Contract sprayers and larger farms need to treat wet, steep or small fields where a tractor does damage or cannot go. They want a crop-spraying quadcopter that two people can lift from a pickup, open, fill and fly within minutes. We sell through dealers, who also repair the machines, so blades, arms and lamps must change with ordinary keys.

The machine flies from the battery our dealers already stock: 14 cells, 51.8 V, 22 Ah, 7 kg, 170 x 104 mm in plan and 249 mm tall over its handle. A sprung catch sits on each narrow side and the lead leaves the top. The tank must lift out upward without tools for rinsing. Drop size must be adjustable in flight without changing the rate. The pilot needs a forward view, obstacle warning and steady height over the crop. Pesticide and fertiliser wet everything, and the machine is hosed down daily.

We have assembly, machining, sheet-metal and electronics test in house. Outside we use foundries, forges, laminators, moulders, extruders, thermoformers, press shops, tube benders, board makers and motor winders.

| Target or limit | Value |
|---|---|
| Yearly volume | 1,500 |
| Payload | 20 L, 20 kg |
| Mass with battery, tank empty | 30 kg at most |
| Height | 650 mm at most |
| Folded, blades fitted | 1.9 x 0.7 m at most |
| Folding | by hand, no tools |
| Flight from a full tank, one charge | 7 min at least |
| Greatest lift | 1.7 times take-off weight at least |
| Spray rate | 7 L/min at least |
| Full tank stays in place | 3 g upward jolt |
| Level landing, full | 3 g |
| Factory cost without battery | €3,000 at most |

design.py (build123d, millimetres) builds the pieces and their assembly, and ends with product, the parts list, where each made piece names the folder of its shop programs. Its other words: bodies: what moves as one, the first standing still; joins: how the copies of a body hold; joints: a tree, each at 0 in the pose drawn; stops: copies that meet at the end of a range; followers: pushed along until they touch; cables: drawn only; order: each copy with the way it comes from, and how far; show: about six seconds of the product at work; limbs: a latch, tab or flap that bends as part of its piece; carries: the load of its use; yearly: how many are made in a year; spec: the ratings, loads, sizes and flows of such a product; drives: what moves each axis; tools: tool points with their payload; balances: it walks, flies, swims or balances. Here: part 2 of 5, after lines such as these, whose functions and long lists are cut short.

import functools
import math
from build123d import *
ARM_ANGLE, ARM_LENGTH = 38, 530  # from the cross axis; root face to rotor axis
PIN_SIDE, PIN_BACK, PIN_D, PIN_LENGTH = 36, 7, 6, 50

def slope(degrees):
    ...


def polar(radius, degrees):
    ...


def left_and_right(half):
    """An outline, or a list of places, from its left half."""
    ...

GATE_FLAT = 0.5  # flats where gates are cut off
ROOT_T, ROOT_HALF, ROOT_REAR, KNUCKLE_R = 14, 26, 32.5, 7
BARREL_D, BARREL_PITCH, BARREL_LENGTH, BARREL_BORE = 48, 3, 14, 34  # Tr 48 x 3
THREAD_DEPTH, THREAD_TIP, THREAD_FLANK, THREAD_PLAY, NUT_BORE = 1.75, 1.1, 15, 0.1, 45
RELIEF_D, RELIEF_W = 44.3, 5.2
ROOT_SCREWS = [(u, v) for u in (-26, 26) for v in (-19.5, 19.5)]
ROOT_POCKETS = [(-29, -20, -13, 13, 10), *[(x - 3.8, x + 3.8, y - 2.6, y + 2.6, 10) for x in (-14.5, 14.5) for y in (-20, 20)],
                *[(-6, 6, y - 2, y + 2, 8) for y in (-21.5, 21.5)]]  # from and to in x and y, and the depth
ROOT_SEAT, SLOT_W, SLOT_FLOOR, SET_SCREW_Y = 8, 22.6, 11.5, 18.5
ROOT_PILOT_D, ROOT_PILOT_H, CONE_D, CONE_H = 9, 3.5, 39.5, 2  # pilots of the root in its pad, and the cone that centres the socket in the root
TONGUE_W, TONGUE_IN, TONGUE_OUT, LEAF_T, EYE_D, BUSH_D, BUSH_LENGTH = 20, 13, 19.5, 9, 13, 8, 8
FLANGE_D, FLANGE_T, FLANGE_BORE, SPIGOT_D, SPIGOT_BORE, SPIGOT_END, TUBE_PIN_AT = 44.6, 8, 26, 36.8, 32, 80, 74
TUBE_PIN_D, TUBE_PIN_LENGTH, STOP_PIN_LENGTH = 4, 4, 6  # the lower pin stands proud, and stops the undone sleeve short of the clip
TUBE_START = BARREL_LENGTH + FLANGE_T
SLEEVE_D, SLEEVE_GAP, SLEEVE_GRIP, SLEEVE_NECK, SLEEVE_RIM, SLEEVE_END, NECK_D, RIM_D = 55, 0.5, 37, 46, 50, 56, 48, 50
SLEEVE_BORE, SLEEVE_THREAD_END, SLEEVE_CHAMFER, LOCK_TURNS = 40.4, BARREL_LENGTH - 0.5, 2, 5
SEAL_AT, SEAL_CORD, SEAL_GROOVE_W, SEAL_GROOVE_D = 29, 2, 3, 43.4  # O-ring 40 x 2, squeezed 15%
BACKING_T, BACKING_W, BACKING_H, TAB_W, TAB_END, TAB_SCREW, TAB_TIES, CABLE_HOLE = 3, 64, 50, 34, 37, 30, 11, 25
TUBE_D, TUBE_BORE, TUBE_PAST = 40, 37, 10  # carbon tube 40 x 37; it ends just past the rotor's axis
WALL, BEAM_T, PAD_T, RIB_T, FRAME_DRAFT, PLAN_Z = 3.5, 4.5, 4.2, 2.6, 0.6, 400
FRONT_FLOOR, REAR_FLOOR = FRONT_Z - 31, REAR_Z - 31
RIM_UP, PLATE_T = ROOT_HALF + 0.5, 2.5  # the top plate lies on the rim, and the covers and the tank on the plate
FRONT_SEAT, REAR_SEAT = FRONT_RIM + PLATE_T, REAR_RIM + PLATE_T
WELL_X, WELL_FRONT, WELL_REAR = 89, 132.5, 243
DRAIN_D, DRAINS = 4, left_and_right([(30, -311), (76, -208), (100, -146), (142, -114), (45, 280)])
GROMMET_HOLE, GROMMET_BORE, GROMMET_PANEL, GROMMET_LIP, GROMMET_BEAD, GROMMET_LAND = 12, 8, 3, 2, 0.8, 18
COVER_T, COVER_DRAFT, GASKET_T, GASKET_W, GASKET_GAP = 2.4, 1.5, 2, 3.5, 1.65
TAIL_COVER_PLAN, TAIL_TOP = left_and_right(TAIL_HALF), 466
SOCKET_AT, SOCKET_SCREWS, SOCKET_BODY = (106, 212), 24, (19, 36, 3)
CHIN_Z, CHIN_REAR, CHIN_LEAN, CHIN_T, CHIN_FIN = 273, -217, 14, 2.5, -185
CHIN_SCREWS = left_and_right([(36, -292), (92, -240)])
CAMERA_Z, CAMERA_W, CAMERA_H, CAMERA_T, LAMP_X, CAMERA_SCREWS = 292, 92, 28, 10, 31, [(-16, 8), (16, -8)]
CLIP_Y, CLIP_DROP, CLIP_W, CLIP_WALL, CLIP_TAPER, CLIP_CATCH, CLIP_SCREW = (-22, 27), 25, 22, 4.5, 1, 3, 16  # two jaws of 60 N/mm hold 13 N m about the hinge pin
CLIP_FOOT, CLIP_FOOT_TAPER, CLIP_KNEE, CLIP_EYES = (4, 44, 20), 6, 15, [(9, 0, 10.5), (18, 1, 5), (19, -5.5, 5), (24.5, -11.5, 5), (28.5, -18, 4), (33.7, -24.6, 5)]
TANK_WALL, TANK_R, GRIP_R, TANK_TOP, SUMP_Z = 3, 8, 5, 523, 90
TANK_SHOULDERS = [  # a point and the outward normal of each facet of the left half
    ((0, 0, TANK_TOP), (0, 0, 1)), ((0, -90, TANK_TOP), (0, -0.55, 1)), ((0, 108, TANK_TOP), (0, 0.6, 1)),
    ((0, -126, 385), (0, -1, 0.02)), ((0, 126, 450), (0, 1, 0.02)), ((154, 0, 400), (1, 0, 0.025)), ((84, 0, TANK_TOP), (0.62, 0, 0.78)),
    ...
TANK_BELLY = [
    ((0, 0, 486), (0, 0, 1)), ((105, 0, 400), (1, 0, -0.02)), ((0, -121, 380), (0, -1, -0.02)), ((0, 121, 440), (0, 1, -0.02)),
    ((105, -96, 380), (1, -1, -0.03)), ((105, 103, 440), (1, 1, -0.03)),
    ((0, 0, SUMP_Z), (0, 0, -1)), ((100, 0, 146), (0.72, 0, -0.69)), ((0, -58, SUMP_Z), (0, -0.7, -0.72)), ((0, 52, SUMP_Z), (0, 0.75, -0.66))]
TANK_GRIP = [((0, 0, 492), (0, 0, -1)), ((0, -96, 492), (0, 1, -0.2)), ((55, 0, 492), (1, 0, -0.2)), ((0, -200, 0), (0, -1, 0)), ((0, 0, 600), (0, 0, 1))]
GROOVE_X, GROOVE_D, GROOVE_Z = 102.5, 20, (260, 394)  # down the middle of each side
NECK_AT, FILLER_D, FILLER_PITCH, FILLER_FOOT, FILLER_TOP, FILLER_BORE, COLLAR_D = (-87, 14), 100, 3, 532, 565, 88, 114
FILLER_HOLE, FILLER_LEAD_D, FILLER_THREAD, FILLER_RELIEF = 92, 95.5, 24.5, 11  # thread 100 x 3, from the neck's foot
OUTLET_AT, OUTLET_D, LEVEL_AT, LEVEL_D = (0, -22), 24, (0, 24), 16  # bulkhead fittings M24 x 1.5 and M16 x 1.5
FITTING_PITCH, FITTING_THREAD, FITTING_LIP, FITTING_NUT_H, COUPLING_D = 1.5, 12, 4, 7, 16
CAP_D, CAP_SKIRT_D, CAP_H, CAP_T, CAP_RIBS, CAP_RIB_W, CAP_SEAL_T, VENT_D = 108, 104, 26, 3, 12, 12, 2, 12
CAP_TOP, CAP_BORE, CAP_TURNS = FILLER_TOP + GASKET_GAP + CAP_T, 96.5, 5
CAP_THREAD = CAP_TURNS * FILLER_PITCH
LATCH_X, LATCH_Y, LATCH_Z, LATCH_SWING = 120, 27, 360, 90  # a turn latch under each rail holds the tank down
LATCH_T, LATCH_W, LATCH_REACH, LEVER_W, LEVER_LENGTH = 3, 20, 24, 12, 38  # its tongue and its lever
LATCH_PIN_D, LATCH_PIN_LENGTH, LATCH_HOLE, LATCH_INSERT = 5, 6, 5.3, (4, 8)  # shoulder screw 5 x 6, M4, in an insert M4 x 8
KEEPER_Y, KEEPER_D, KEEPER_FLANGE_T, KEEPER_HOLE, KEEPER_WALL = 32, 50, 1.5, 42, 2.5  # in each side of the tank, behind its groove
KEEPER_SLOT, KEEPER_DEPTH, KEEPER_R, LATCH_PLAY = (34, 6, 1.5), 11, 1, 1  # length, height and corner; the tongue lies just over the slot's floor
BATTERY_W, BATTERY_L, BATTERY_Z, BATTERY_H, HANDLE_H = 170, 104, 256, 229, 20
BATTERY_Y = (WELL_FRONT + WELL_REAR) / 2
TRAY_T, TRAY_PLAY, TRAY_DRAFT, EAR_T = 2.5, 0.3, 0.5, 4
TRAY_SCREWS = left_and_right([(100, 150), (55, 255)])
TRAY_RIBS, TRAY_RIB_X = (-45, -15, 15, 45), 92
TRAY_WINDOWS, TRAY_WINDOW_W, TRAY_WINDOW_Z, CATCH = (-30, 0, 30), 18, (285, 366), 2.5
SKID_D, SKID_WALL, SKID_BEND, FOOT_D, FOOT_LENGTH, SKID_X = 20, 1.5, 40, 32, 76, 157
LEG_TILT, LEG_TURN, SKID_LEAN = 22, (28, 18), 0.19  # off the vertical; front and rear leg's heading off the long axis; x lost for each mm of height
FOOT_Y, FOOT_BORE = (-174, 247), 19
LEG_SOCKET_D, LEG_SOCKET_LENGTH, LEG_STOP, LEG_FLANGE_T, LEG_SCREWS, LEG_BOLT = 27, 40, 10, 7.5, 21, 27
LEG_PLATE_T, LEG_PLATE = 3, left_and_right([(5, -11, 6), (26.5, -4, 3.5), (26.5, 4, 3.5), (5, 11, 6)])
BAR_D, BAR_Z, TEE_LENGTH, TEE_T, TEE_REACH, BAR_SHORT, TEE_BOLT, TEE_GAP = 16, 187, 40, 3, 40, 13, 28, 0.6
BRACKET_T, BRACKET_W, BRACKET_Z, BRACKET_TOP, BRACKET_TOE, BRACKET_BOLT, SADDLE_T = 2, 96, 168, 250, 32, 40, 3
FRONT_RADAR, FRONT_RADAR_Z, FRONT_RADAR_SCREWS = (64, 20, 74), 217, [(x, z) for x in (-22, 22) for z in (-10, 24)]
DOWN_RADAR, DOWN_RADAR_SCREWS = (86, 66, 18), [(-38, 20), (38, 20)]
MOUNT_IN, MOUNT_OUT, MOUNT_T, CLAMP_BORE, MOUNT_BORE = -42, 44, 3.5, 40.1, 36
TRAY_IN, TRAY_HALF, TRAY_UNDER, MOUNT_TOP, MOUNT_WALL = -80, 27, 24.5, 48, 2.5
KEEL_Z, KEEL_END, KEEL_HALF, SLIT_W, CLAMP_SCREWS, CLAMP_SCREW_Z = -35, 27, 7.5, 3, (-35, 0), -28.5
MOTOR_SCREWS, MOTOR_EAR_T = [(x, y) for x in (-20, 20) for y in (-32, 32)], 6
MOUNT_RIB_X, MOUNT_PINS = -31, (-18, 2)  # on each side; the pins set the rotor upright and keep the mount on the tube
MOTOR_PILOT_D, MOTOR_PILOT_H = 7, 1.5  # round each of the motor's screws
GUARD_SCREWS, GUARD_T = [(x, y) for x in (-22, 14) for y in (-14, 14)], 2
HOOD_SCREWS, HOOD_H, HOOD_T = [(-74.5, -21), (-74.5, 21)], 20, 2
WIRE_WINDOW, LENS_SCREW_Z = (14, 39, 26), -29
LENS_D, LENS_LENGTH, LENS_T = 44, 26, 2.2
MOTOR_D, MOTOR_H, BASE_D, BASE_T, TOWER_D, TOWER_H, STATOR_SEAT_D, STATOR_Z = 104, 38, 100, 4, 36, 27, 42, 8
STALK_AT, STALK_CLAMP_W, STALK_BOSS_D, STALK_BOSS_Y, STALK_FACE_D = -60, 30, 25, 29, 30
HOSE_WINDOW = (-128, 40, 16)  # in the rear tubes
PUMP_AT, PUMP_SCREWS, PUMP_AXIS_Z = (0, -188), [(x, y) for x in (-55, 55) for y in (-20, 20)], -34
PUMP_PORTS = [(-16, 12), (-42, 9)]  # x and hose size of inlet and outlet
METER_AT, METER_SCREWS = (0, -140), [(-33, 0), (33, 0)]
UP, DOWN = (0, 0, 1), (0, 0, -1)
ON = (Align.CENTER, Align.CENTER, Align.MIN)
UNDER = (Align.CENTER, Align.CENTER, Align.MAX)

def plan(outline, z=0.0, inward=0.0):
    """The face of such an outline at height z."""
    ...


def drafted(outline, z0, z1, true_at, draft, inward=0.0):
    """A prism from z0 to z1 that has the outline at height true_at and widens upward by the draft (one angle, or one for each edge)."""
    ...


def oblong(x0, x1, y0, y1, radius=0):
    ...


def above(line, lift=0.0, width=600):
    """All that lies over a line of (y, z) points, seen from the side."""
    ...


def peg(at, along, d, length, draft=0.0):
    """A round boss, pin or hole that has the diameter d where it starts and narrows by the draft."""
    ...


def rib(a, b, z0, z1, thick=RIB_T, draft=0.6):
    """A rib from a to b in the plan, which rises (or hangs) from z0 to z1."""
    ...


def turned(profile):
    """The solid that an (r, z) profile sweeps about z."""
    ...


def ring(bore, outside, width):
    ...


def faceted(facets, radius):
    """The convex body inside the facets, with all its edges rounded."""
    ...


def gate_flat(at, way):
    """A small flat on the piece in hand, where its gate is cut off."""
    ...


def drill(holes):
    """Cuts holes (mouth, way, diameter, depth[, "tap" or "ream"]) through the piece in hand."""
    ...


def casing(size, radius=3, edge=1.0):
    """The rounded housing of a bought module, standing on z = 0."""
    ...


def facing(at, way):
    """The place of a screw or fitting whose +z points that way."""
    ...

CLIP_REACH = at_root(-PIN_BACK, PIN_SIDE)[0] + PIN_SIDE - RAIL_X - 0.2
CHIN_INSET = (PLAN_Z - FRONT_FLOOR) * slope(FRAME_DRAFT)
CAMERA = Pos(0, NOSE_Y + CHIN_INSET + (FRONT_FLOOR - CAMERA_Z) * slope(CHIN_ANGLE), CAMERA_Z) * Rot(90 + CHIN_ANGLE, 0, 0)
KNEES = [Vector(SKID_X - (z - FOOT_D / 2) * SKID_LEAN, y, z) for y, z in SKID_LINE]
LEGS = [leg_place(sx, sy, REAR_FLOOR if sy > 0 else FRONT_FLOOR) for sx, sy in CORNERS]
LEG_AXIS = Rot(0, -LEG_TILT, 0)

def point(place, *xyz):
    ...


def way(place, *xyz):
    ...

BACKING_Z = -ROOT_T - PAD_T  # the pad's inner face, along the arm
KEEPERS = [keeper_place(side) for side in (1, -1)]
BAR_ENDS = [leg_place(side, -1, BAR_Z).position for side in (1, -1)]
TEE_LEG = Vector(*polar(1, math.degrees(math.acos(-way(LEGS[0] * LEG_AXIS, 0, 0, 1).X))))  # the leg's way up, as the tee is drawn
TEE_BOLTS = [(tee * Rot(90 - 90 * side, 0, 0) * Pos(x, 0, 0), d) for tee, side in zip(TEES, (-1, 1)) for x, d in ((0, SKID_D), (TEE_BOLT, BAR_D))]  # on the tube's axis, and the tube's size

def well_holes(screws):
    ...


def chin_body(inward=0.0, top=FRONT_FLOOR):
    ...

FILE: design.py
CAMERA_HOLES = [(point(CAMERA, x, y, 0.5), way(CAMERA, 0, 0, -1), d, CHIN_T + 1) for x, y, d in [(0, 0, 8), *[(x, y, 3.4) for x, y in CAMERA_SCREWS]]]
CHIN_EXIT, CHIN_DRAINS = (0, -233), left_and_right([(20, -294), (104, -228)])  # the radars' leads and any water leave here


def chin_moulding():
    with BuildPart() as room:
        add(chin_body(CHIN_T, FRONT_FLOOR + 1))
        add([peg((x, y, FRONT_FLOOR), DOWN, 11.5, FRONT_FLOOR - CHIN_Z, -0.7) for x, y in CHIN_SCREWS] + [peg((*CHIN_EXIT, CHIN_Z + GROMMET_PANEL), DOWN, GROMMET_LAND, 1, -20)], mode=Mode.SUBTRACT)
    with BuildPart() as fins:
        add(drafted(left_and_right([(127.25, CHIN_REAR - 6, 0), (125, CHIN_FIN, 0)]), CHIN_Z, FRONT_FLOOR, FRONT_FLOOR, COVER_DRAFT, CHIN_INSET + 0.2))
        add(drafted(left_and_right([(127.25, CHIN_REAR - 13, 0), (124.2, CHIN_FIN + 6, 0)]), CHIN_Z - 1, FRONT_FLOOR + 1, FRONT_FLOOR, -0.6, CHIN_INSET + 4), mode=Mode.SUBTRACT)
        add(above([(CHIN_REAR - 5, CHIN_Z + 3), (CHIN_FIN, FRONT_FLOOR - 3)]), mode=Mode.INTERSECT)
    with BuildPart() as chin:
        add(chin_body())
        add(fins.part)
        add(room.part, mode=Mode.SUBTRACT)
        add([peg((x, y, FRONT_FLOOR - CHIN_T), DOWN, 7.5, 60, -0.7) for x, y in CHIN_SCREWS], mode=Mode.SUBTRACT)
        add([peg((x, y, FRONT_FLOOR), DOWN, 3.2, 5) for x, y in CHIN_SCREWS] + [peg((*CHIN_EXIT, CHIN_Z), UP, GROMMET_HOLE, GROMMET_PANEL)], mode=Mode.SUBTRACT)
        add([peg((x, y, CHIN_Z), UP, DRAIN_D, CHIN_T) for x, y in CHIN_DRAINS], mode=Mode.SUBTRACT)
    return chin.part


def make_nose_cover():
    with BuildPart() as chin:
        add(chin_moulding())
        drill(CAMERA_HOLES)
    return chin.part


def make_arm_clip():
    """Holds a folded arm. Its foot lies on x = 0, its neck passes under the tank's shoulder, and it opens toward +x; both jaws taper, and each has a catch."""
    inner, outer, half, gap = TUBE_D / 2, TUBE_D / 2 + CLIP_WALL, CLIP_W / 2, TUBE_D / 2 - CLIP_CATCH
    lip, back, top = math.sqrt(inner**2 - gap**2), CLIP_REACH - inner - 2, CLIP_FOOT[2] / 2
    with BuildPart() as side:  # one half, drawn flat
        with Locations((CLIP_REACH, -CLIP_DROP)):
            add(peg((-CLIP_TAPER, 0, 0), UP, 2 * outer, half, 1.2))
            add([peg((0, 0, 0), UP, TUBE_D, half, -1.2), drafted([(-2, -10, 0), (lip + 0.5, -gap - 0.7, 0), (40, -32, 0), (40, 32, 0), (lip + 0.5, gap + 0.7, 0), (-2, 10, 0)], -1, half + 1, 0, 1.5)], mode=Mode.SUBTRACT)
            for s in (1, -1):
                add(drafted([(lip + 0.1, s * gap, 1), (lip + 15, s * (gap + 4), 1.5), (lip + 14, s * (gap + 8), 1.5), (lip - 4, s * (gap + 3.8), 1)][::s], 0, half, 0, -1.5))
        add(drafted([(1, 1 - top, 0), (CLIP_KNEE, 1 - top, 0), (back - 4, -CLIP_DROP - 6, 2), (back, -CLIP_DROP - 7, 0), (back, 7 - CLIP_DROP, 0), (back - 4, 7 - CLIP_DROP, 1),
                     (CLIP_KNEE + 7, 5, 3), (1, top - 0.6, 0)], 0, half, 0, -1.5))
        add([peg((x, y, 0), UP, d, half, -1.5) for x, y, d in CLIP_EYES], mode=Mode.SUBTRACT)
        foot = oblong(0, CLIP_FOOT[0], -top, top)
        add([drafted(foot, 0, length, 0, [-taper, -1, -taper, 0]) for length, taper in ((half - 2, 1), (CLIP_FOOT[1] / 2, CLIP_FOOT_TAPER))])
        mirror(about=Plane.XY)
    with BuildPart() as clip:
        add(side.part, rotation=(90, 0, 0))
        drill([((0, y, 0), (1, 0, 0), 4.5, CLIP_FOOT[0]) for y in (-CLIP_SCREW, CLIP_SCREW)])
    return clip.part


# ================================================================ tank
@functools.cache
def tank_body():
    neck, collar = FILLER_D / 2, COLLAR_D / 2
    with BuildPart() as body:
        add(faceted(TANK_SHOULDERS, TANK_R))
        add(faceted(TANK_BELLY, TANK_R + 4))
        with Locations(NECK_AT):
            add(turned([(0, 455), (collar + 3, 455), (collar, FILLER_FOOT - 7), (neck, FILLER_FOOT), (0, FILLER_FOOT)]))
        add(faceted(TANK_GRIP, GRIP_R), mode=Mode.SUBTRACT)
        fillet(body.edges(Select.NEW), GRIP_R)
    return body.part


def tank_grooves(grown=0.0):
    return [peg((side * (GROOVE_X + GROOVE_D / 2), 0, GROOVE_Z[0]), UP, GROOVE_D + 2 * grown, GROOVE_Z[1] - GROOVE_Z[0] + grown) for side in (1, -1)]


def tank_room():
    with BuildPart() as room:
        add(tank_body())
        offset(amount=-TANK_WALL, kind=Kind.ARC)
        add(tank_grooves(TANK_WALL), mode=Mode.SUBTRACT)
    return room.part


TANK_HOLES = [*[((*at, SUMP_Z - 0.5), UP, d + 0.5, TANK_WALL + 2) for at, d in ((OUTLET_AT, OUTLET_D), (LEVEL_AT, LEVEL_D))], ((*NECK_AT, FILLER_FOOT + 0.5), DOWN, FILLER_HOLE, TANK_WALL + 2),
              *[(point(keeper, 0, 0, 0.5), way(keeper, *DOWN), KEEPER_HOLE, TANK_WALL + 2) for keeper in KEEPERS]]


def make_tank():
    """It holds 20 litres."""
    with BuildPart() as tank:
        add(tank_body())
        add(tank_room(), mode=Mode.SUBTRACT)
        add(tank_grooves(), mode=Mode.SUBTRACT)
        drill(TANK_HOLES)
    return tank.part


def latch_outline():
    with BuildSketch() as outline:
        with Locations(((LATCH_W / 2 - LATCH_REACH) / 2, 0)):
            SlotCenterToCenter(LATCH_REACH - LATCH_W / 2, LATCH_W)
        with Locations(polar((LEVER_LENGTH - LEVER_W / 2) / 2, LATCH_SWING / 2)):
            SlotCenterToCenter(LEVER_LENGTH - LEVER_W / 2, LEVER_W, rotation=LATCH_SWING / 2)
        fillet(outline.vertices().sort_by_distance(polar(LATCH_W / 2, LATCH_SWING / 2))[:2], LATCH_T)
    return outline.sketch.face()


def make_tank_latch():
    """Drawn shut, with its tongue toward -x. A quarter turn of the lever lays the tongue under the rail, and the tank lifts out."""
    with BuildPart() as latch:
        extrude(latch_outline(), LATCH_T, dir=UP)
        Hole(LATCH_HOLE / 2)
    return latch.part


# The slot would lock the tank in its mould, so it is a piece of its own and is spin-welded in
def make_latch_keeper():
    """Its flange lies on the tank's wall at z = 0. The slot is blind, so that the tank stays tight."""
    length, height, corner = KEEPER_SLOT
    slot = oblong(-length / 2, length / 2, -height / 2, height / 2, corner)
    with BuildPart() as keeper:
        add(peg((0, 0, 0), UP, KEEPER_D, KEEPER_FLANGE_T, 2))
        chamfer(keeper.edges().sort_by(Axis.Z)[-1], KEEPER_FLANGE_T / 2)  # leads it past the top plate
        add(peg((0, 0, 0), DOWN, KEEPER_HOLE, KEEPER_WALL, 1))
        add(drafted(slot, -KEEPER_DEPTH - KEEPER_WALL, 0, 0, 1, -KEEPER_WALL))
        fillet(keeper.edges(Select.NEW), KEEPER_R)
        fillet(keeper.edges().group_by(Axis.Z)[0], KEEPER_WALL + KEEPER_R)
        add(drafted(slot, -KEEPER_DEPTH, KEEPER_FLANGE_T, 0, 1), mode=Mode.SUBTRACT)
        fillet(keeper.edges(Select.LAST).group_by(Axis.Z)[0], KEEPER_R)
    return keeper.part


FILLER_H = FILLER_TOP - FILLER_FOOT
FILLER_OUTSIDE = [(FILLER_LEAD_D / 2 - 0.5, FILLER_H), (FILLER_LEAD_D / 2, FILLER_H - 0.5), (FILLER_LEAD_D / 2, FILLER_THREAD + 2), (FILLER_D / 2, FILLER_THREAD), (FILLER_D / 2, 0)]


# The threaded neck is spin-welded into the tank
def make_filler_neck():
    return turned([*FILLER_OUTSIDE, (FILLER_HOLE / 2, 0), (FILLER_HOLE / 2, -TANK_WALL), (FILLER_BORE / 2, -TANK_WALL), (FILLER_BORE / 2, FILLER_H)])


def cap_moulding():
    """Its top is z = 0."""
    bore, skirt = CAP_BORE / 2, CAP_SKIRT_D / 2
    with BuildPart() as cap:
        add(turned([(VENT_D / 2, 0), (VENT_D / 2, -CAP_T), (bore - 0.02, -CAP_T), (bore + 0.25, -CAP_H), (skirt + 0.4, -CAP_H), (skirt, -1.5), (skirt - 1.5, 0)]))
        with PolarLocations(0, CAP_RIBS):
            add(drafted(oblong(skirt - 2, CAP_D / 2 - 0.5, -CAP_RIB_W / 2, CAP_RIB_W / 2, 1), -CAP_H, -3, -CAP_H, -1))
        with PolarLocations(0, 4, 20):
            add(drafted(oblong(30, 50, -2, 2, 1.5), -1, 4, 0, -5))  # wings for a wet hand
        add(rib((-VENT_D, 0), (-skirt + 3, 0), -1, 1.5, 9, 5))  # root of the tether
        add(peg((-28, 38, -1), UP, 4, 6.3, 5))
    return cap.part


def make_tank_cap():
    """The thread is 100 x 3."""
    with BuildPart() as cap:
        add(cap_moulding())
        drill([((0, 0, -CAP_H), UP, FILLER_D, CAP_THREAD)])
    return cap.part


def make_cap_seal():
    return ring(86, CAP_BORE + 1, CAP_SEAL_T)


def make_cap_vent():
    return turned([(2, 1), (4, 1), (4, 3), (9, 3), (10, 2), (10, 0), (VENT_D / 2, 0), (VENT_D / 2, -CAP_T), (VENT_D / 2 + 0.6, -CAP_T), (VENT_D / 2 - 1, -8), (2, -8)])


FITTING_SEAT = TANK_WALL + GASKET_GAP  # of the flanges, over their seals; the tank's floor is z = 0 to 3


def fitting_flange(d):
    return [(d / 2, -FITTING_THREAD), (d / 2, FITTING_SEAT), (d / 2 + FITTING_LIP, FITTING_SEAT), (d / 2 + FITTING_LIP, FITTING_SEAT + 3)]


def make_outlet():
    """Strainer on a threaded stem. The valve in its coupling shuts when the elbow is pulled off, and is not drawn"""
    r, stem = OUTLET_D / 2, COUPLING_D / 2
    with BuildPart() as outlet:
        add(turned([(0, -20), (stem - 0.8, -20), (stem, -19), (stem, -FITTING_THREAD), *fitting_flange(OUTLET_D), (r - 1.5, FITTING_SEAT + 3), (r - 1.5, 42), (0, 42)]))
        add(peg((0, 0, -20), UP, 9, 59), mode=Mode.SUBTRACT)
        add([peg((-r, 0, z), (1, 0, 0), 4, 2 * r) for z in (10.5, 18, 26, 34)], mode=Mode.SUBTRACT)
    return outlet.part


def make_outlet_elbow():
    with BuildPart() as elbow:
        add(turned([(0, -38), (7, -38), (10, -35), (10, -16), (12, -16), (12, -FITTING_THREAD), (0, -FITTING_THREAD)]))
        add(peg((0, 0, -26), (0, -1, 0), 18, 27))
        add([peg((0, 0, -20.5), UP, COUPLING_D, 10), peg((0, 0, -31), UP, 9, 20), peg((0, 0, -26), (0, -1, 0), 8, 27), peg((0, -11, -26), (0, -1, 0), 12, 16)], mode=Mode.SUBTRACT)
    return elbow.part


def fitting_seal(d):
    return ring(d, d + 2 * FITTING_LIP, GASKET_T)


def hexagon_nut(d, flats, high):
    with BuildPart() as nut:
        with BuildSketch():
            RegularPolygon(flats / 2, 6, major_radius=False)
            Circle(d / 2, mode=Mode.SUBTRACT)
        extrude(amount=high)
    return nut.part


def make_outlet_collar():
    return turned([(6, 0), (9, 0), (9, 4), (6, 4)])


def make_level_switch():
    return turned([(0, -16), (5, -16), (5, -FITTING_THREAD), *fitting_flange(LEVEL_D), (3, FITTING_SEAT + 3), (3, 14), (7, 14), (7, 32), (3, 32), (3, 38), (0, 38)])


def make_pump_case():
    """Hangs under z = 0, with the motor toward +x and the ports pointing down."""
    with BuildPart() as pump:
        with BuildSketch():
            RectangleRounded(124, 52, 6)
        extrude(amount=-3)
        with Locations((-25, 0, -3)):
            Box(50, 54, 60, align=UNDER)
        fillet(pump.edges().filter_by(Axis.X).group_by(Axis.Z)[0], 10)
        with Locations((25, 0, -3)):
            Box(40, 20, 12, align=UNDER)
        add([peg((0, 0, PUMP_AXIS_Z), (1, 0, 0), 32, 70), peg((0, 0, PUMP_AXIS_Z), (1, 0, 0), 52, 50)])
        add([peg((x, 0, -60), DOWN, d + 6, 15) for x, d in PUMP_PORTS])
        add([peg((x, 0, -55), DOWN, d, 20) for x, d in PUMP_PORTS], mode=Mode.SUBTRACT)
        add([peg((-30, 0, PUMP_AXIS_Z), (1, 0, 0), 8.1, 100), peg((6, 0, PUMP_AXIS_Z), (1, 0, 0), 27, 40.2)], mode=Mode.SUBTRACT)
        drill([((x, y, 0), DOWN, 4.5, 3) for x, y in PUMP_SCREWS])
    return pump.part


def make_pump_rotor():
    return turned([(0, -29.9), (4, -29.9), (4, 6.1), (13, 6.1), (13, 46.1), (4, 46.1), (4, 69.5), (0, 69.5)])


def make_flow_meter():
    """The inlet points down and feeds two chambers, each with its own vane wheel, pulse output and outlet to one side."""
    with BuildPart() as meter:
        with BuildSketch():
            SlotCenterToCenter(2 * METER_SCREWS[1][0], 14)
        extrude(amount=-3)
        with Locations(Rot(180, 0, 0)):
            add(casing((52, 24, 34)))
        add([peg((-28, 0, -22), (1, 0, 0), 14, 56), peg((0, 0, -30), DOWN, 16, 16)])
        add([peg((-14, 0, -28), (1, 0, 0), 6, 28), peg((0, 0, -28), DOWN, 7, 18), peg((0, 0, -34), DOWN, PUMP_PORTS[1][1], 12)], mode=Mode.SUBTRACT)
        add([hole for side in (1, -1) for hole in (peg((side * 13, -5, -21), (0, 1, 0), 18, 10), peg((side * 13, 0, -22), (side, 0, 0), 8, 15))], mode=Mode.SUBTRACT)
        drill([((x, y, 0), DOWN, 3.2, 3) for x, y in METER_SCREWS])
    return meter.part


# ================================================================ battery
TRAY_PLAN = oblong(-BATTERY_W / 2, BATTERY_W / 2, BATTERY_Y - BATTERY_L / 2, BATTERY_Y + BATTERY_L / 2, 5)


def tray_body(grown, z0, z1=REAR_FLOOR):
    return drafted(TRAY_PLAN, z0, z1, BATTERY_Z, TRAY_DRAFT, -TRAY_PLAY - grown)


def make_battery_tray():
    with BuildPart() as tray:
        add(tray_body(TRAY_T, BATTERY_Z - TRAY_T))
        for x, y in TRAY_SCREWS:
            span = oblong(*sorted((math.copysign(80, x), x + math.copysign(8, x))), y - 10, y + 10, 4) if abs(x) > WELL_X else oblong(x - 10, x + 10, y - 22, y + 8, 4)
            add(drafted(span, REAR_FLOOR - EAR_T, REAR_FLOOR, REAR_FLOOR, 2))
        add([rib((side * 80, BATTERY_Y + y), (side * TRAY_RIB_X, BATTERY_Y + y), TRAY_WINDOW_Z[1], BATTERY_Z + 4, 3.6, 0.5) for side in (1, -1) for y in TRAY_RIBS])
        add(tray_body(0, BATTERY_Z, REAR_FLOOR + 1), mode=Mode.SUBTRACT)
        with BuildSketch(Plane.YZ), Locations(*[(BATTERY_Y + y, sum(TRAY_WINDOW_Z) / 2) for y in TRAY_WINDOWS]):
            RectangleRounded(TRAY_WINDOW_W, TRAY_WINDOW_Z[1] - TRAY_WINDOW_Z[0], 3)
        extrude(amount=WELL_X + 2, both=True, mode=Mode.SUBTRACT)
        with BuildSketch(Plane.XY.offset(BATTERY_Z)), Locations((0, BATTERY_Y)), GridLocations(50, 0, 3, 1):
            RectangleRounded(34, 70, 6)  # drains
        extrude(amount=-TRAY_T, mode=Mode.SUBTRACT)
        drill([((x, y, REAR_FLOOR), DOWN, 4.5, EAR_T) for x, y in TRAY_SCREWS])
    return tray.part

def make_battery():
    top, catch_z = BATTERY_H, TRAY_WINDOW_Z[1] - BATTERY_Z - 0.2
    reach = BATTERY_W / 2 + TRAY_PLAY + catch_z * slope(TRAY_DRAFT) + CATCH
    with BuildPart() as battery:
        add(casing((BATTERY_W, BATTERY_L, top), 6, 3))
        chamfer(battery.edges().group_by(Axis.Z)[0], 2)
        with BuildSketch(Plane.XZ):  # sprung catches
            Polygon((-reach, catch_z), (-reach, catch_z - 2), (-80, catch_z - 24), (80, catch_z - 24), (reach, catch_z - 2), (reach, catch_z), align=None)
        extrude(amount=5, both=True)
        with BuildSketch(Plane.XY.offset(top)), Locations((0, -22)):
            RectangleRounded(108, 44, 6)
        extrude(amount=-12, mode=Mode.SUBTRACT)
        with BuildSketch(Plane.YZ):  # shoulders
            Polygon((-46, top - 1), (48, top - 1), (44, top + 14), (18, top + HANDLE_H - 4), (-14, top + 12), align=None)
        extrude(amount=80, both=True)
        with Locations((0, -25, top)):
            Box(108, 70, 40, align=ON, mode=Mode.SUBTRACT)
        with BuildSketch(Plane.XZ.offset(18)):  # handle
            Polygon((-66, top + 4), (-54, top + 4), (-46, top + 13), (46, top + 13), (54, top + 4), (66, top + 4), (56, top + HANDLE_H), (-56, top + HANDLE_H), align=None)
        extrude(amount=-22)
        with Locations((-66, 31, top + 10), (66, 31, top + 10)):  # bumpers
            add(casing((24, 28, HANDLE_H - 10), 3, 2))
        with BuildSketch(Plane.XZ.offset(10)):  # gusset of the spout
            Polygon((70, top - 1), (94, top - 1), (94, top + 2), (76, top + 13), (70, top + 13), align=None)
        extrude(amount=24)
        with Locations((0, 31, top + 13)):  # button and charge lights
            with Locations((-24, 0, 0)):
                Cylinder(6, 5, align=ON)
            with Locations((12, 0, 0)), GridLocations(10, 0, 4, 1):
                Cylinder(2, 4.5, align=ON)
        with Locations((88, -22, top - 16)):  # spout of the lead
            add(casing((46, 26, 18), 5, 3))
    return battery.part


SOCKET_H, SOCKET_UNDER, PLUG_NOSE = TAIL_TOP + 2 - REAR_SEAT, 4, 12
PLUG_KEY = [(-7.5, -15.5, 2), (7.5, -15.5, 2), (7.5, 11, 0), (3, 15.5, 0), (-7.5, 15.5, 2)]  # the cut corner lets it in one way only
CONTACTS = [*[(0, y, 7) for y in (-8, 8)], *[(x, 0, 1) for x in (-4.5, -1.5, 1.5, 4.5)]]  # two poles, and four pins for the battery's data


def make_battery_socket():
    """Its flange lies on the top plate at z = 0. The pins, which are dead without the plug, stand in a well."""
    with BuildPart() as socket:
        with BuildSketch():
            RectangleRounded(20, 2 * SOCKET_SCREWS + 9, 4)
        extrude(amount=2)
        with BuildSketch():
            RectangleRounded(*SOCKET_BODY)
        extrude(amount=SOCKET_H)
        with BuildSketch():
            RectangleRounded(16, 32, 3)
        extrude(amount=-SOCKET_UNDER)
        extrude(plan(PLUG_KEY, SOCKET_H, -0.1), PLUG_NOSE, dir=DOWN, mode=Mode.SUBTRACT)
        add([peg((x, y, SOCKET_H - PLUG_NOSE), UP, d, PLUG_NOSE - 2) for x, y, d in CONTACTS])
        drill([((0, y, 2), DOWN, 3.2, 2) for y in (-SOCKET_SCREWS, SOCKET_SCREWS)])
    return socket.part


def make_socket_cap():
    """Hangs beside the socket by a loop round its neck; the tail cover's top is z = 0."""
    width, length, corner = SOCKET_BODY
    with BuildPart() as cap:
        with BuildSketch():
            RectangleRounded(width + 4, length + 4, corner + 2)
            with Locations((16, 0)):
                Rectangle(14, 10)
            RectangleRounded(*SOCKET_BODY, mode=Mode.SUBTRACT)
        extrude(amount=1.5)
        with Locations(Location((27, 0, -8), (0, 25, 0))):
            add(casing((16, 32, 12)))
    return cap.part


def make_battery_plug():
    """Its contacts are live, and lie deep in the keyed nose."""
    with BuildPart() as plug:
        add(casing((18, 34, 16), 4))
        extrude(plan(PLUG_KEY), PLUG_NOSE - 0.5, dir=DOWN)
        drill([((x, y, -1), DOWN, d, PLUG_NOSE) for x, y, d in CONTACTS])
    return plug.part


def make_plug_hood():
    with BuildPart() as hood:
        add(drafted(oblong(-8, 8, -16, 16, 5), 0, 14, 0, -8))
    return hood.part


# ================================================================ undercarriage
def skid_points(side):
    top = lambda k: point(LEGS[k] * LEG_AXIS, 0, 0, -LEG_STOP)
    return [Vector(side * p.X, p.Y, p.Z) for p in (top(0), *KNEES, top(2))]


def cross_hole(place, tube_d):
    return point(place, 0, 0, tube_d / 2 + 0.5), way(place, 0, 0, -1), 4.5, tube_d + 1


def skid_holes(side):
    k = 0 if side > 0 else 1
    bolts = [cross_hole(leg * LEG_AXIS * facing((0, 0, -LEG_BOLT), (0, 1, 0)), SKID_D) for leg in (LEGS[k], LEGS[k + 2])]
    return [*bolts, cross_hole(*TEE_BOLTS[2 * k])]


def skid(side):
    with BuildPart() as loop:
        with BuildLine() as path:
            FilletPolyline(*skid_points(side), radius=SKID_BEND)
        with BuildSketch(Plane(path.line @ 0, z_dir=path.line % 0)):
            Circle(SKID_D / 2)
            Circle(SKID_D / 2 - SKID_WALL, mode=Mode.SUBTRACT)
        sweep(path=path.line)
        drill(skid_holes(side))
    return loop.part


def make_left_skid():
    return skid(1)


def make_right_skid():
    return skid(-1)


def make_foot():
    with BuildPart() as foot:
        with BuildSketch():
            Circle(FOOT_D / 2)
            Circle(FOOT_BORE / 2, mode=Mode.SUBTRACT)
        extrude(amount=FOOT_LENGTH / 2, both=True)
    return foot.part


LEG_TOP = Plane(LEG_AXIS.inverse())  # the frame's underside, as the leg socket is drawn
LEG_SOCKET_HOLES = [*[(LEG_TOP.from_local_coords((x, 0, 0.5)), -LEG_TOP.z_dir, 5, LEG_FLANGE_T + 1, "tap") for x in (-LEG_SCREWS, LEG_SCREWS)],
                    ((0, LEG_SOCKET_D / 2 + 1.5, -LEG_BOLT), (0, -1, 0), 4.5, LEG_SOCKET_D + 3)]


def leg_socket_casting():
    """Drawn along the leg, with the flange aslant."""
    span = LEG_SCREWS * math.cos(math.radians(LEG_TILT))
    with BuildPart() as socket:
        add(drafted([(-span - 8, -6, 5), (0, -17.5, 14), (span + 10, -6, 5), (span + 10, 6, 5), (0, 17.5, 14), (-span - 8, 6, 5)], -20, 14, 0, 1.5))
        split(bisect_by=LEG_TOP.offset(-LEG_FLANGE_T), keep=Keep.TOP)
        add(peg((0, 0, -LEG_SOCKET_LENGTH), UP, LEG_SOCKET_D - 1, LEG_SOCKET_LENGTH + 10, -1))
        add(drafted(oblong(-4.5, 4.5, -LEG_SOCKET_D / 2 - 1, LEG_SOCKET_D / 2 + 1, 1), -LEG_BOLT - 6, -4, -LEG_BOLT, [0.5, 1.5, 0.5, 1.5]))  # seats of the cross bolt
        split(bisect_by=LEG_TOP, keep=Keep.BOTTOM)
        add([peg((0, 0, -LEG_STOP), DOWN, SKID_D + 0.1, LEG_SOCKET_LENGTH, -0.5), peg((0, 0, -LEG_STOP - 1), UP, 16, 25, 1)], mode=Mode.SUBTRACT)
    return socket.part


def make_leg_socket():
    with BuildPart() as socket:
        add(leg_socket_casting())
        drill(LEG_SOCKET_HOLES)
    return socket.part


def make_leg_plate():
    """Lies on the frame's floor, and spreads the pull of a leg's screws."""
    with BuildPart() as plate:
        extrude(plan(LEG_PLATE), LEG_PLATE_T, dir=UP)
        with Locations((-LEG_SCREWS, 0), (LEG_SCREWS, 0)):
            Hole(2.75)
    return plate.part


def make_left_tee_shell():
    """Half of a tee, lying on z = 0. The leg passes through the origin, and the cross bar leaves along +x."""
    with BuildPart() as shell:
        add([peg(TEE_LEG * -TEE_LENGTH / 2, TEE_LEG, SKID_D + 2 * TEE_T, TEE_LENGTH), peg((0, 0, 0), (1, 0, 0), BAR_D + 2 * TEE_T, TEE_REACH)])
        add([peg((x, 0, 0), UP, 11, d / 2 + TEE_T + 1, 3) for x, d in ((0, SKID_D), (TEE_BOLT, BAR_D))])
        add([peg(TEE_LEG * -TEE_LENGTH / 2, TEE_LEG, SKID_D, TEE_LENGTH), peg((0, 0, 0), (1, 0, 0), BAR_D, TEE_REACH)], mode=Mode.SUBTRACT)
        split(bisect_by=Plane.XY.offset(TEE_GAP / 2), keep=Keep.TOP)
        drill([((x, 0, 0), UP, 4.5, 20) for x in (0, TEE_BOLT)])
    return shell.part


def make_right_tee_shell():
    with BuildPart() as shell:
        add(make_left_tee_shell())
        mirror(about=Plane.XZ, mode=Mode.REPLACE)
    return shell.part


BAR_HALF = BAR_ENDS[0].X - BAR_SHORT
BAR_HOLES = [*[cross_hole(Pos(0, -BAR_ENDS[0].Y, -BAR_Z) * place, d) for place, d in TEE_BOLTS[1::2]], *[cross_hole(facing((x, 0, 0), (0, -1, 0)), BAR_D) for x in (-BRACKET_BOLT, BRACKET_BOLT)]]


def make_cross_bar():
    with BuildPart() as bar:
        with BuildSketch(Plane.YZ):
            Circle(BAR_D / 2)
            Circle(BAR_D / 2 - SKID_WALL, mode=Mode.SUBTRACT)
        extrude(amount=BAR_HALF, both=True)
        drill(BAR_HOLES)
    return bar.part


BRACKET_OUTLINE = [(BRACKET_W / 2, BAR_Z + 10, 4), (FRONT_RADAR[0] / 2 - 2, BAR_Z + 18, 4), (FRONT_RADAR[0] / 2 - 2, BRACKET_TOP, 4)]
BRACKET_HOLES = [*[(x, BAR_Z, 4.5) for x in (-BRACKET_BOLT, BRACKET_BOLT)], *[(x, FRONT_RADAR_Z + z, 3.4) for x, z in FRONT_RADAR_SCREWS], (0, FRONT_RADAR_Z + 8, 14)]


def make_radar_bracket():
    """Its back lies on y = 0, against the cross bar."""
    t = BRACKET_T
    with BuildPart() as bracket:
        with BuildSketch(Plane.YZ) as side:
            Polygon((0, BRACKET_Z), (0, BRACKET_TOP), (-t, BRACKET_TOP), (-t, BRACKET_Z + t), (-BRACKET_TOE, BRACKET_Z + t), (-BRACKET_TOE, BRACKET_Z), align=None)
            fillet(side.vertices().sort_by_distance((0, BRACKET_Z))[0], 2 * t)
            fillet(side.vertices().sort_by_distance((-t, BRACKET_Z + t))[0], t)
        extrude(amount=BRACKET_W / 2, both=True)
        extrude(Plane.XZ * plan(left_and_right([(BRACKET_W / 2, BRACKET_Z - 5, 0), *BRACKET_OUTLINE])), BRACKET_TOE, both=True, mode=Mode.INTERSECT)
        drill([((x, 0, z), (0, -1, 0), d, t) for x, z, d in BRACKET_HOLES] + [((x, -y, BRACKET_Z), UP, 3.4, t) for x, y in DOWN_RADAR_SCREWS])
    return bracket.part


def make_saddle_washer():
    """Its flat lies on z = 0, and the tube runs along x."""
    with BuildPart() as saddle:
        add(ring(4.3, 13, 2 * SADDLE_T))
        add(peg((-10, 0, SADDLE_T + BAR_D / 2), (1, 0, 0), BAR_D, 20), mode=Mode.SUBTRACT)
    return saddle.part


def make_front_radar():
    """Its back lies on z = 0."""
    with BuildPart() as radar:
        add(casing((FRONT_RADAR[0], FRONT_RADAR[2], FRONT_RADAR[1]), 4, 1.5))
        add(peg((0, 8, 0), DOWN, 10, 9))
        drill([((x, y, 0), UP, 3, 8) for x, y in FRONT_RADAR_SCREWS])
    return radar.part


DOWN_RADAR_Y = BRACKET_TOE - DOWN_RADAR[1] / 2  # its middle, forward of the bracket's back


def make_down_radar():
    """Its back lies on z = 0, and +y is forward."""
    with BuildPart() as radar:
        add(casing((*DOWN_RADAR[:2], 6), 5, 0.5))
        add(casing((DOWN_RADAR[0] - 6, DOWN_RADAR[1] - 6, DOWN_RADAR[2]), 5, 3))
        add(peg((0, -24, 0), DOWN, 10, 8))
        drill([((x, y - DOWN_RADAR_Y, 0), UP, 3, 8) for x, y in DOWN_RADAR_SCREWS])
    return radar.part


def make_camera():
    """Its back lies on z = 0."""
    with BuildPart() as camera:
        with BuildSketch():
            SlotOverall(CAMERA_W, CAMERA_H)
        extrude(amount=CAMERA_T)
        chamfer(camera.edges().group_by(Axis.Z)[-1], 1.5)
        add(peg((0, 0, CAMERA_T), UP, 19, 6, 8))
        drill([((x, 0, CAMERA_T), DOWN, 17, 2) for x in (-LAMP_X, LAMP_X)] + [((0, 0, CAMERA_T + 6), DOWN, 11, 1.5)])
        drill([hole for x, y in CAMERA_SCREWS for hole in (((x, y, CAMERA_T), DOWN, 3.4, CAMERA_T), ((x, y, CAMERA_T), DOWN, 6.2, 3))])
    return camera.part


def make_camera_lamp():
    return turned([(0, 0), (8.5, 0), (8.5, 2), (6, 3), (0, 3.5)])


# ================================================================ arm hinge: drawn along z, with the pin toward +x
PIN_HOLE = ((PIN_SIDE, ROOT_HALF + 1, -PIN_BACK), (0, -1, 0), PIN_D, 2 * ROOT_HALF + 2, "ream")
SET_SCREW_HOLE = ((PIN_SIDE, SET_SCREW_Y, 0), DOWN, 4, 4.8, "tap")


def root_slot():
    with BuildPart() as slot:
        add(drafted(oblong(0, 60, -SLOT_W / 2, SLOT_W / 2), -SLOT_FLOOR, BARREL_LENGTH + 2, -PIN_BACK - 6, 0.5))
        add(drafted(oblong(PIN_SIDE - 8, 59, -SLOT_W / 2, SLOT_W / 2), -ROOT_T - 1, 0, -PIN_BACK - 6, 0.5))
    return slot.part


def root_screw_holes():
    return [peg((u, v, -ROOT_T - ROOT_PILOT_H), UP, 5.3, ROOT_T, -1.5) for u, v in ROOT_SCREWS]


def root_casting(barrel):
    """The plate round a barrel that is given as an (r, z) profile."""
    with BuildPart() as root:
        add(drafted(oblong(-ROOT_REAR, PIN_SIDE + KNUCKLE_R, -ROOT_HALF, ROOT_HALF, 2), -ROOT_T, 0, 0, -1))
        with BuildSketch(Plane.XZ):
            with Locations((PIN_SIDE, -PIN_BACK)):
                Rectangle(20, 20, align=(Align.MIN, Align.MIN))
                Circle(KNUCKLE_R + 0.15, mode=Mode.SUBTRACT)
        extrude(amount=ROOT_HALF + 1, both=True, mode=Mode.SUBTRACT)
        add(turned([(0, 0), *barrel, (0, barrel[-1][1])]))
        add([peg((u, v, -ROOT_T), DOWN, ROOT_PILOT_D - 0.1, ROOT_PILOT_H, 1.5) for u, v in ROOT_SCREWS])
        add([peg((0, 0, -ROOT_T), UP, BARREL_BORE, 30, -1.5), peg((0, 0, BARREL_LENGTH), DOWN, CONE_D, CONE_H + 1, 45), root_slot()], mode=Mode.SUBTRACT)
        add([peg((u, v, -ROOT_SEAT), UP, 9, ROOT_SEAT + 1, -2) for u, v in ROOT_SCREWS] + root_screw_holes(), mode=Mode.SUBTRACT)
        add([drafted(oblong(*span, 1.7), -ROOT_T, depth - ROOT_T, -ROOT_T, -3) for *span, depth in ROOT_POCKETS], mode=Mode.SUBTRACT)
    return root.part


BARREL = [(RELIEF_D / 2, 0), (RELIEF_D / 2, RELIEF_W), (BARREL_D / 2, RELIEF_W + 2), (BARREL_D / 2, BARREL_LENGTH - 1), (BARREL_D / 2 - 1.5, BARREL_LENGTH)]
BARREL_GROOVE = (BARREL_D / 2 - THREAD_DEPTH, 4.5)  # radius of the groove's floor, and a height at which it passes +x
SLEEVE_GROOVE = (NUT_BORE / 2 + THREAD_DEPTH, BARREL_GROOVE[1] - 2.5 * BARREL_PITCH + THREAD_PLAY)


def cut_thread(floor, z, opening, turns):
    """Cuts a right-handed trapezoidal groove, which opens outward (1) or inward (-1), into the piece in hand."""
    deep = THREAD_DEPTH + 0.2
    half, mouth = THREAD_TIP / 2, THREAD_TIP / 2 + deep * slope(THREAD_FLANK)
    section = Wire.make_polygon([(floor, 0, -half), (floor + opening * deep, 0, -mouth), (floor + opening * deep, 0, mouth), (floor, 0, half)])
    groove = Solid.sweep(Face(section), Edge.make_helix(BARREL_PITCH, BARREL_PITCH, floor), is_frenet=True)
    for turn in range(turns):
        add(groove.moved(Pos(0, 0, z + turn * BARREL_PITCH)), mode=Mode.SUBTRACT)


def make_hinge_root():
    with BuildPart() as root:
        add(root_casting(BARREL))
        drill([PIN_HOLE, SET_SCREW_HOLE])
        cut_thread(*BARREL_GROOVE, 1, 4)
    return root.part


SOCKET_EYE = ((PIN_SIDE, TONGUE_W / 2 + 0.5, -PIN_BACK), (0, -1, 0), BUSH_D, TONGUE_W + 1)
SOCKET_PIN_HOLE = ((0, SPIGOT_D / 2 + 0.5, TUBE_PIN_AT), (0, -1, 0), TUBE_PIN_D, SPIGOT_D + 1)
SOCKET_GATE = ((GATE_FLAT - FLANGE_D / 2, 0, TUBE_START - FLANGE_T / 2), (-1, 0, 0))


def socket_bore():
    return turned([(0, BARREL_LENGTH - CONE_H), (FLANGE_BORE / 2, BARREL_LENGTH - CONE_H), (FLANGE_BORE / 2, TUBE_START - 3), (SPIGOT_BORE / 2, TUBE_START + 3), (SPIGOT_BORE / 2, SPIGOT_END), (0, SPIGOT_END)])


def socket_casting(spigot):
    """The tongue on a flange and spigot that are given as an (r, z) profile. It carries the arm while the sleeve is off."""
    with BuildSketch(Plane.XZ) as tongue:
        front, back = -PIN_BACK + LEAF_T / 2 + 0.5, -PIN_BACK - LEAF_T / 2 + 0.5
        Polygon((TONGUE_IN, back), (PIN_SIDE, back), (PIN_SIDE, front), (TONGUE_OUT, front), (TONGUE_OUT, BARREL_LENGTH + 2), (TONGUE_IN, BARREL_LENGTH + 2), align=None)
        fillet(tongue.vertices().sort_by_distance((TONGUE_IN, back))[0], 6)
        fillet(tongue.vertices().sort_by_distance((TONGUE_OUT, front))[0], 2)
        with Locations((PIN_SIDE, -PIN_BACK)):
            Circle(EYE_D / 2)
    with BuildPart() as socket:
        extrude(tongue.sketch, TONGUE_W / 2, both=True)
        add([turned([(0, BARREL_LENGTH), *spigot, (0, spigot[-1][1])]), peg((0, 0, BARREL_LENGTH), DOWN, CONE_D - 0.2, CONE_H, 45)])
        add(socket_bore(), mode=Mode.SUBTRACT)
        gate_flat(*SOCKET_GATE)
    return socket.part


SPIGOT = [(FLANGE_D / 2, BARREL_LENGTH), (FLANGE_D / 2, TUBE_START), (SPIGOT_D / 2, TUBE_START), (SPIGOT_D / 2, SPIGOT_END - 1), (SPIGOT_D / 2 - 1, SPIGOT_END)]


def make_hinge_socket():
    with BuildPart() as socket:
        add(socket_casting(SPIGOT))
        drill([SOCKET_EYE, SOCKET_PIN_HOLE])
    return socket.part


SLEEVE_OUTSIDE = [(SLEEVE_D / 2 - 0.8, SLEEVE_GAP), (SLEEVE_D / 2, SLEEVE_GAP + 0.8), (SLEEVE_D / 2, SLEEVE_GRIP), (NECK_D / 2, SLEEVE_NECK), (NECK_D / 2, SLEEVE_RIM - 2),
                  (RIM_D / 2, SLEEVE_RIM), (RIM_D / 2, SLEEVE_END - 1), (RIM_D / 2 - 1, SLEEVE_END)]


SLEEVE_ROOM = BARREL_D + 1  # the thread runs out round the socket's flange
SEAL_GROOVE = [(d / 2, SEAL_AT + side * SEAL_GROOVE_W / 2) for d, side in ((SLEEVE_BORE, 1), (SEAL_GROOVE_D, 1), (SEAL_GROOVE_D, -1), (SLEEVE_BORE, -1))]
SLEEVE_INSIDE = [(SLEEVE_BORE / 2 + 0.5, SLEEVE_END), (SLEEVE_BORE / 2, SLEEVE_END - 0.5), *SEAL_GROOVE, (SLEEVE_BORE / 2, TUBE_START), (SLEEVE_ROOM / 2, TUBE_START),
                 (SLEEVE_ROOM / 2, SLEEVE_THREAD_END + SLEEVE_CHAMFER), (NUT_BORE / 2, SLEEVE_THREAD_END), (NUT_BORE / 2, SLEEVE_GAP + SLEEVE_CHAMFER), (NUT_BORE / 2 + SLEEVE_CHAMFER, SLEEVE_GAP)]


def make_lock_sleeve():
    """A union nut, which draws the socket's flange onto the root. The grip is knurled, and an O-ring on the tube keeps it from shaking loose."""
    with BuildPart() as sleeve:
        with BuildSketch(Plane.XZ):
            Polygon(*SLEEVE_OUTSIDE, *SLEEVE_INSIDE, align=None)
        revolve(axis=Axis.Z)
        cut_thread(*SLEEVE_GROOVE, -1, 7)
    return sleeve.part


TAB_BEND = (RIM_UP - 2 * BACKING_T) - 2 * BACKING_T * slope(FRAME_DRAFT)  # where the tab's bend starts
TAB = Pos(0, TAB_BEND, BACKING_Z - 2 * BACKING_T) * Rot(-FRAME_DRAFT, 0, 0)  # on the bend's axis; the tab is bent past square by the pad's draft, so that it lies level
TAB_HOLES = [(point(TAB, x, 2 * BACKING_T + 0.5, -TAB_SCREW - TAB.position.Z - TAB_BEND * slope(FRAME_DRAFT)), way(TAB, 0, -1, 0), d, BACKING_T + 1, "tap") for x, d in ((-TAB_TIES, 4), (0, 3), (TAB_TIES, 4))]
BACKING_HOLES = [*[((u, v, BACKING_Z + 0.5), DOWN, 5.5, BACKING_T + 1) for u, v in ROOT_SCREWS], *TAB_HOLES]


def backing_outline(tab_end):
    w, h, t = BACKING_W / 2, BACKING_H / 2, TAB_W / 2
    return left_and_right([(w, -h, 3), (w, h, 3), (t + 3, h, 1), (t + 3, TAB_BEND - 3, 1.4), (t, TAB_BEND - 3, 1.4), (t, tab_end, 0)])


def make_backing_plate():
    """Spreads the pull of the root's screws behind a pad. Its tab is screwed to the top plate, and takes a cover screw."""
    t = BACKING_T
    section = plan(oblong(-TAB_W / 2, TAB_W / 2, t, 2 * t))
    with BuildPart() as plate:
        extrude(plan(backing_outline(TAB_BEND), BACKING_Z), t, dir=DOWN)
        revolve(TAB * section, Axis(TAB.position, (1, 0, 0)), 90 + FRAME_DRAFT)
        extrude(TAB * section, TAB_END + TAB.position.Z, dir=way(TAB, *DOWN))
        drill([((0, 0, BACKING_Z), DOWN, CABLE_HOLE, t), *BACKING_HOLES])
    return plate.part


def arm_tube(window):
    with BuildPart() as tube:
        with BuildSketch(Plane.XY.offset(TUBE_START)):
            Circle(TUBE_D / 2)
            Circle(TUBE_BORE / 2, mode=Mode.SUBTRACT)
        extrude(amount=ARM_LENGTH + TUBE_PAST - TUBE_START)
        drill([((0, TUBE_D / 2, TUBE_PIN_AT), (0, -1, 0), TUBE_PIN_D, TUBE_D), *[((TUBE_D / 2, 0, ARM_LENGTH + x), (-1, 0, 0), TUBE_PIN_D, TUBE_D) for x in MOUNT_PINS]])
        if window:
            drill([((0, 0, ARM_LENGTH + STALK_AT), (1, 0, 0), TUBE_PIN_D, TUBE_D)])
            with BuildSketch(Plane.YZ), Locations((0, ARM_LENGTH + HOSE_WINDOW[0])):
                SlotOverall(*HOSE_WINDOW[1:], rotation=90)
            extrude(amount=-TUBE_D, mode=Mode.SUBTRACT)
    return tube.part


def make_front_tube():
    return arm_tube(False)


def make_rear_tube():
    return arm_tube(True)


# ================================================================ rotor drive
MOUNT_R = TUBE_D / 2 + MOUNT_T
CLAMP_HOLES = [hole for x in CLAMP_SCREWS for hole in (((x, -KEEL_HALF - 0.5, CLAMP_SCREW_Z), (0, 1, 0), 4.5, KEEL_HALF), ((x, SLIT_W / 2 - 0.5, CLAMP_SCREW_Z), (0, 1, 0), 4, KEEL_HALF, "tap"))]
MOUNT_PIN_HOLES = [((x, side * (MOUNT_R + 0.5), 0), (0, -side, 0), TUBE_PIN_D, MOUNT_T + 1.5) for x in MOUNT_PINS for side in (1, -1)]
MOUNT_TAPS = [*[((x, y, MOUNT_TOP), DOWN, 3, 8, "blind") for x, y in HOOD_SCREWS], *[((x, y, KEEL_Z), UP, 3, 7, "blind") for x, y in GUARD_SCREWS], ((MOUNT_OUT, 0, LENS_SCREW_Z), (-1, 0, 0), 3, 8, "blind")]


def tap_blind(holes):
    """Blind threads: the tap drill goes on for three pitches."""
    for at, along, d, depth, _ in holes:
        core, more = {3: (2.5, 1.5), 4: (3.3, 2.1), 5: (4.2, 2.4)}[d]
        add([peg(at, along, d, depth), peg(at, along, core, depth + more)], mode=Mode.SUBTRACT)


def mount_tray(inward, z0, z1=MOUNT_TOP):
    return drafted(oblong(TRAY_IN, MOUNT_OUT, -TRAY_HALF, TRAY_HALF, 5), z0, z1, MOUNT_TOP, [1.5, 0 if not inward else 1.5, 1.5, 1.5], inward)


def mount_room():
    with BuildPart() as room:
        add(drafted(oblong(MOUNT_IN + 3.5, MOUNT_OUT - 3.5, -MOUNT_R + 3, MOUNT_R - 3, 2), 15, TRAY_UNDER + 4, 15, 2))
        add(peg((MOUNT_IN, 0, 0), (1, 0, 0), 2 * MOUNT_R, 100), mode=Mode.SUBTRACT)
        add(mount_tray(MOUNT_WALL, TRAY_UNDER + MOUNT_WALL, MOUNT_TOP + 1))
        add([drafted(oblong(x - 12, x + 3.6, *sorted((y - math.copysign(3.6, y), 1.6 * y)), 3.5), TRAY_UNDER, MOUNT_TOP + 2, MOUNT_TOP, -2) for x, y in HOOD_SCREWS], mode=Mode.SUBTRACT)
        add(drafted(oblong(*WIRE_WINDOW[:2], -WIRE_WINDOW[2] / 2, WIRE_WINDOW[2] / 2, 4), 8, TRAY_UNDER + 4, 8, 2))
    return room.part


def mount_casting(bores):
    with BuildPart() as mount:
        with BuildSketch(Plane.YZ.offset(MOUNT_IN)):
            Circle(MOUNT_R)
            Polygon((-MOUNT_R + 0.01, -0.5), (MOUNT_R - 0.01, -0.5), (MOUNT_R + 0.6, TRAY_UNDER + 1), (-MOUNT_R - 0.6, TRAY_UNDER + 1), align=None)
        extrude(amount=MOUNT_OUT - MOUNT_IN)
        add(drafted(oblong(MOUNT_IN, KEEL_END, -KEEL_HALF, KEEL_HALF), KEEL_Z, -20, CLAMP_SCREW_Z, [1, 1, 1, 0]))
        add(drafted(oblong(KEEL_END - 1, MOUNT_OUT, -3.5, 3.5), KEEL_Z, -20, KEEL_Z, [1.5, 0, 1.5, 0]))  # takes the lens's screw
        add(mount_tray(0, TRAY_UNDER))
        for x, y in MOTOR_SCREWS:
            add(drafted(oblong(x - 6, x + 6, *sorted((math.copysign(TRAY_HALF - 7, y), y + math.copysign(6, y))), 5), MOUNT_TOP - MOTOR_EAR_T, MOUNT_TOP, MOUNT_TOP, 3))
        add([peg((x, y, KEEL_Z), UP, 7.5, 22, -2) for x, y in GUARD_SCREWS])
        add([peg((MOUNT_RIB_X, side * (MOUNT_R - 2.5), -10), UP, 8, TRAY_UNDER + 11, -1.5) for side in (1, -1)])
        add([mount_room(), *bores], mode=Mode.SUBTRACT)
        add(drafted(oblong(MOUNT_IN - 2, KEEL_END - 2, -SLIT_W / 2, SLIT_W / 2, 1), KEEL_Z - 1, -16, -20, -1.5), mode=Mode.SUBTRACT)
        add([peg((x, y, MOUNT_TOP - MOTOR_EAR_T), UP, 4.5, MOTOR_EAR_T, -2) for x, y in MOTOR_SCREWS], mode=Mode.SUBTRACT)
        add([peg((x, y, MOUNT_TOP), DOWN, MOTOR_PILOT_D + 0.15, MOTOR_PILOT_H + 0.2, 3) for x, y in MOTOR_SCREWS], mode=Mode.SUBTRACT)
    return mount.part


def lamp_bore():
    return peg((TUBE_PAST, 0, 0), (1, 0, 0), MOUNT_BORE, MOUNT_OUT - TUBE_PAST, -1.5)


def make_motor_mount():
    """A slit clamp that is pinned on the arm's end, with the speed controller's tray on top. It goes on with sealant, which keeps spray from between aluminium and carbon."""
    with BuildPart() as mount:
        add(mount_casting([peg((MOUNT_IN, 0, 0), (1, 0, 0), CLAMP_BORE, TUBE_PAST - MOUNT_IN), lamp_bore()]))
        drill(CLAMP_HOLES + MOUNT_PIN_HOLES)
        tap_blind(MOUNT_TAPS)
    return mount.part


GUARD_PLAN = oblong(GUARD_SCREWS[0][0] - 8, GUARD_SCREWS[-1][0] + 8, -21, 21, 5)


def make_guard_plate():
    with BuildPart() as plate:
        extrude(plan(GUARD_PLAN), GUARD_T, dir=UP)
        with Locations(*GUARD_SCREWS):
            Hole(1.7)
    return plate.part


def hood_body(inward, z0=0.0):
    with BuildPart() as body:
        add(drafted(oblong(TRAY_IN, -40, -TRAY_HALF, TRAY_HALF, 5), z0, HOOD_H - inward, 0, -3, inward))
        add(peg((0, 0, -2), UP, MOTOR_D + 2 + 2 * inward, 30, -3), mode=Mode.SUBTRACT)
        for side in (1, -1):
            normal = Vector(0, side * 0.7, 0.7).normalized()
            split(bisect_by=Plane(Vector(0, side * 13, HOOD_H) - normal * inward, z_dir=normal), keep=Keep.BOTTOM)
    return body.part


def make_controller_hood():
    screws = [(x, y, 0) for x, y in HOOD_SCREWS]
    with BuildPart() as room:
        add(hood_body(HOOD_T, -1))
        add([peg(at, UP, 12.5, 30, -1) for at in screws], mode=Mode.SUBTRACT)
    with BuildPart() as hood:
        add(hood_body(0))
        add(room.part, mode=Mode.SUBTRACT)
        add(well_holes(screws), mode=Mode.SUBTRACT)
    return hood.part


def make_speed_controller():
    """Potted, with its capacitors standing up under the hood."""
    with BuildPart() as controller:
        with Locations((-29, 0, 0)):
            add(casing((74, 42, 13.5), 3, 0.5))
        with Locations((-62, -5.5, 13), (-62, 5.5, 13)):
            Cylinder(4, 20, align=ON)
    return controller.part


def lens_profile(inward):
    r, top = LENS_D / 2 - inward, LENS_LENGTH - 0.6 - inward
    return [(0, 0), (r, 0), (r - 1, top - 6 + 0.6 * inward), (r - 6 + 0.6 * inward, top), (0, top)]


def make_lamp_lens():
    """Its rim is z = 0; the tab toward -y takes the screw."""
    r, top = LENS_D / 2, LENS_LENGTH - 0.6
    with BuildPart() as lens:
        add(turned(lens_profile(0)))
        add([turned([(4 * k - 3.6, top - 0.1), (4 * k, top - 0.1), (4 * k - 3.4, LENS_LENGTH)]) for k in (1, 2, 3)])  # prisms
        with PolarLocations(0, 12):
            add(rib((5, 0), (r - 6.5, 0), top - 0.1, LENS_LENGTH - 0.1, 1.2, 25))
        add(turned(lens_profile(LENS_T)), mode=Mode.SUBTRACT)
        add(drafted(oblong(-7, 7, LENS_SCREW_Z - 6, -r + 1.5, 1.5), 0, 3, 0, -0.5))
        drill([((0, LENS_SCREW_Z, 0), UP, 3.4, 3)])
    return lens.part


def make_lamp():
    with BuildPart() as lamp:
        Cylinder(LENS_D / 2 - LENS_T - 0.3, 1.6, align=ON)
        with PolarLocations(9, 6):
            Box(4, 4, 3.4, align=ON)
    return lamp.part
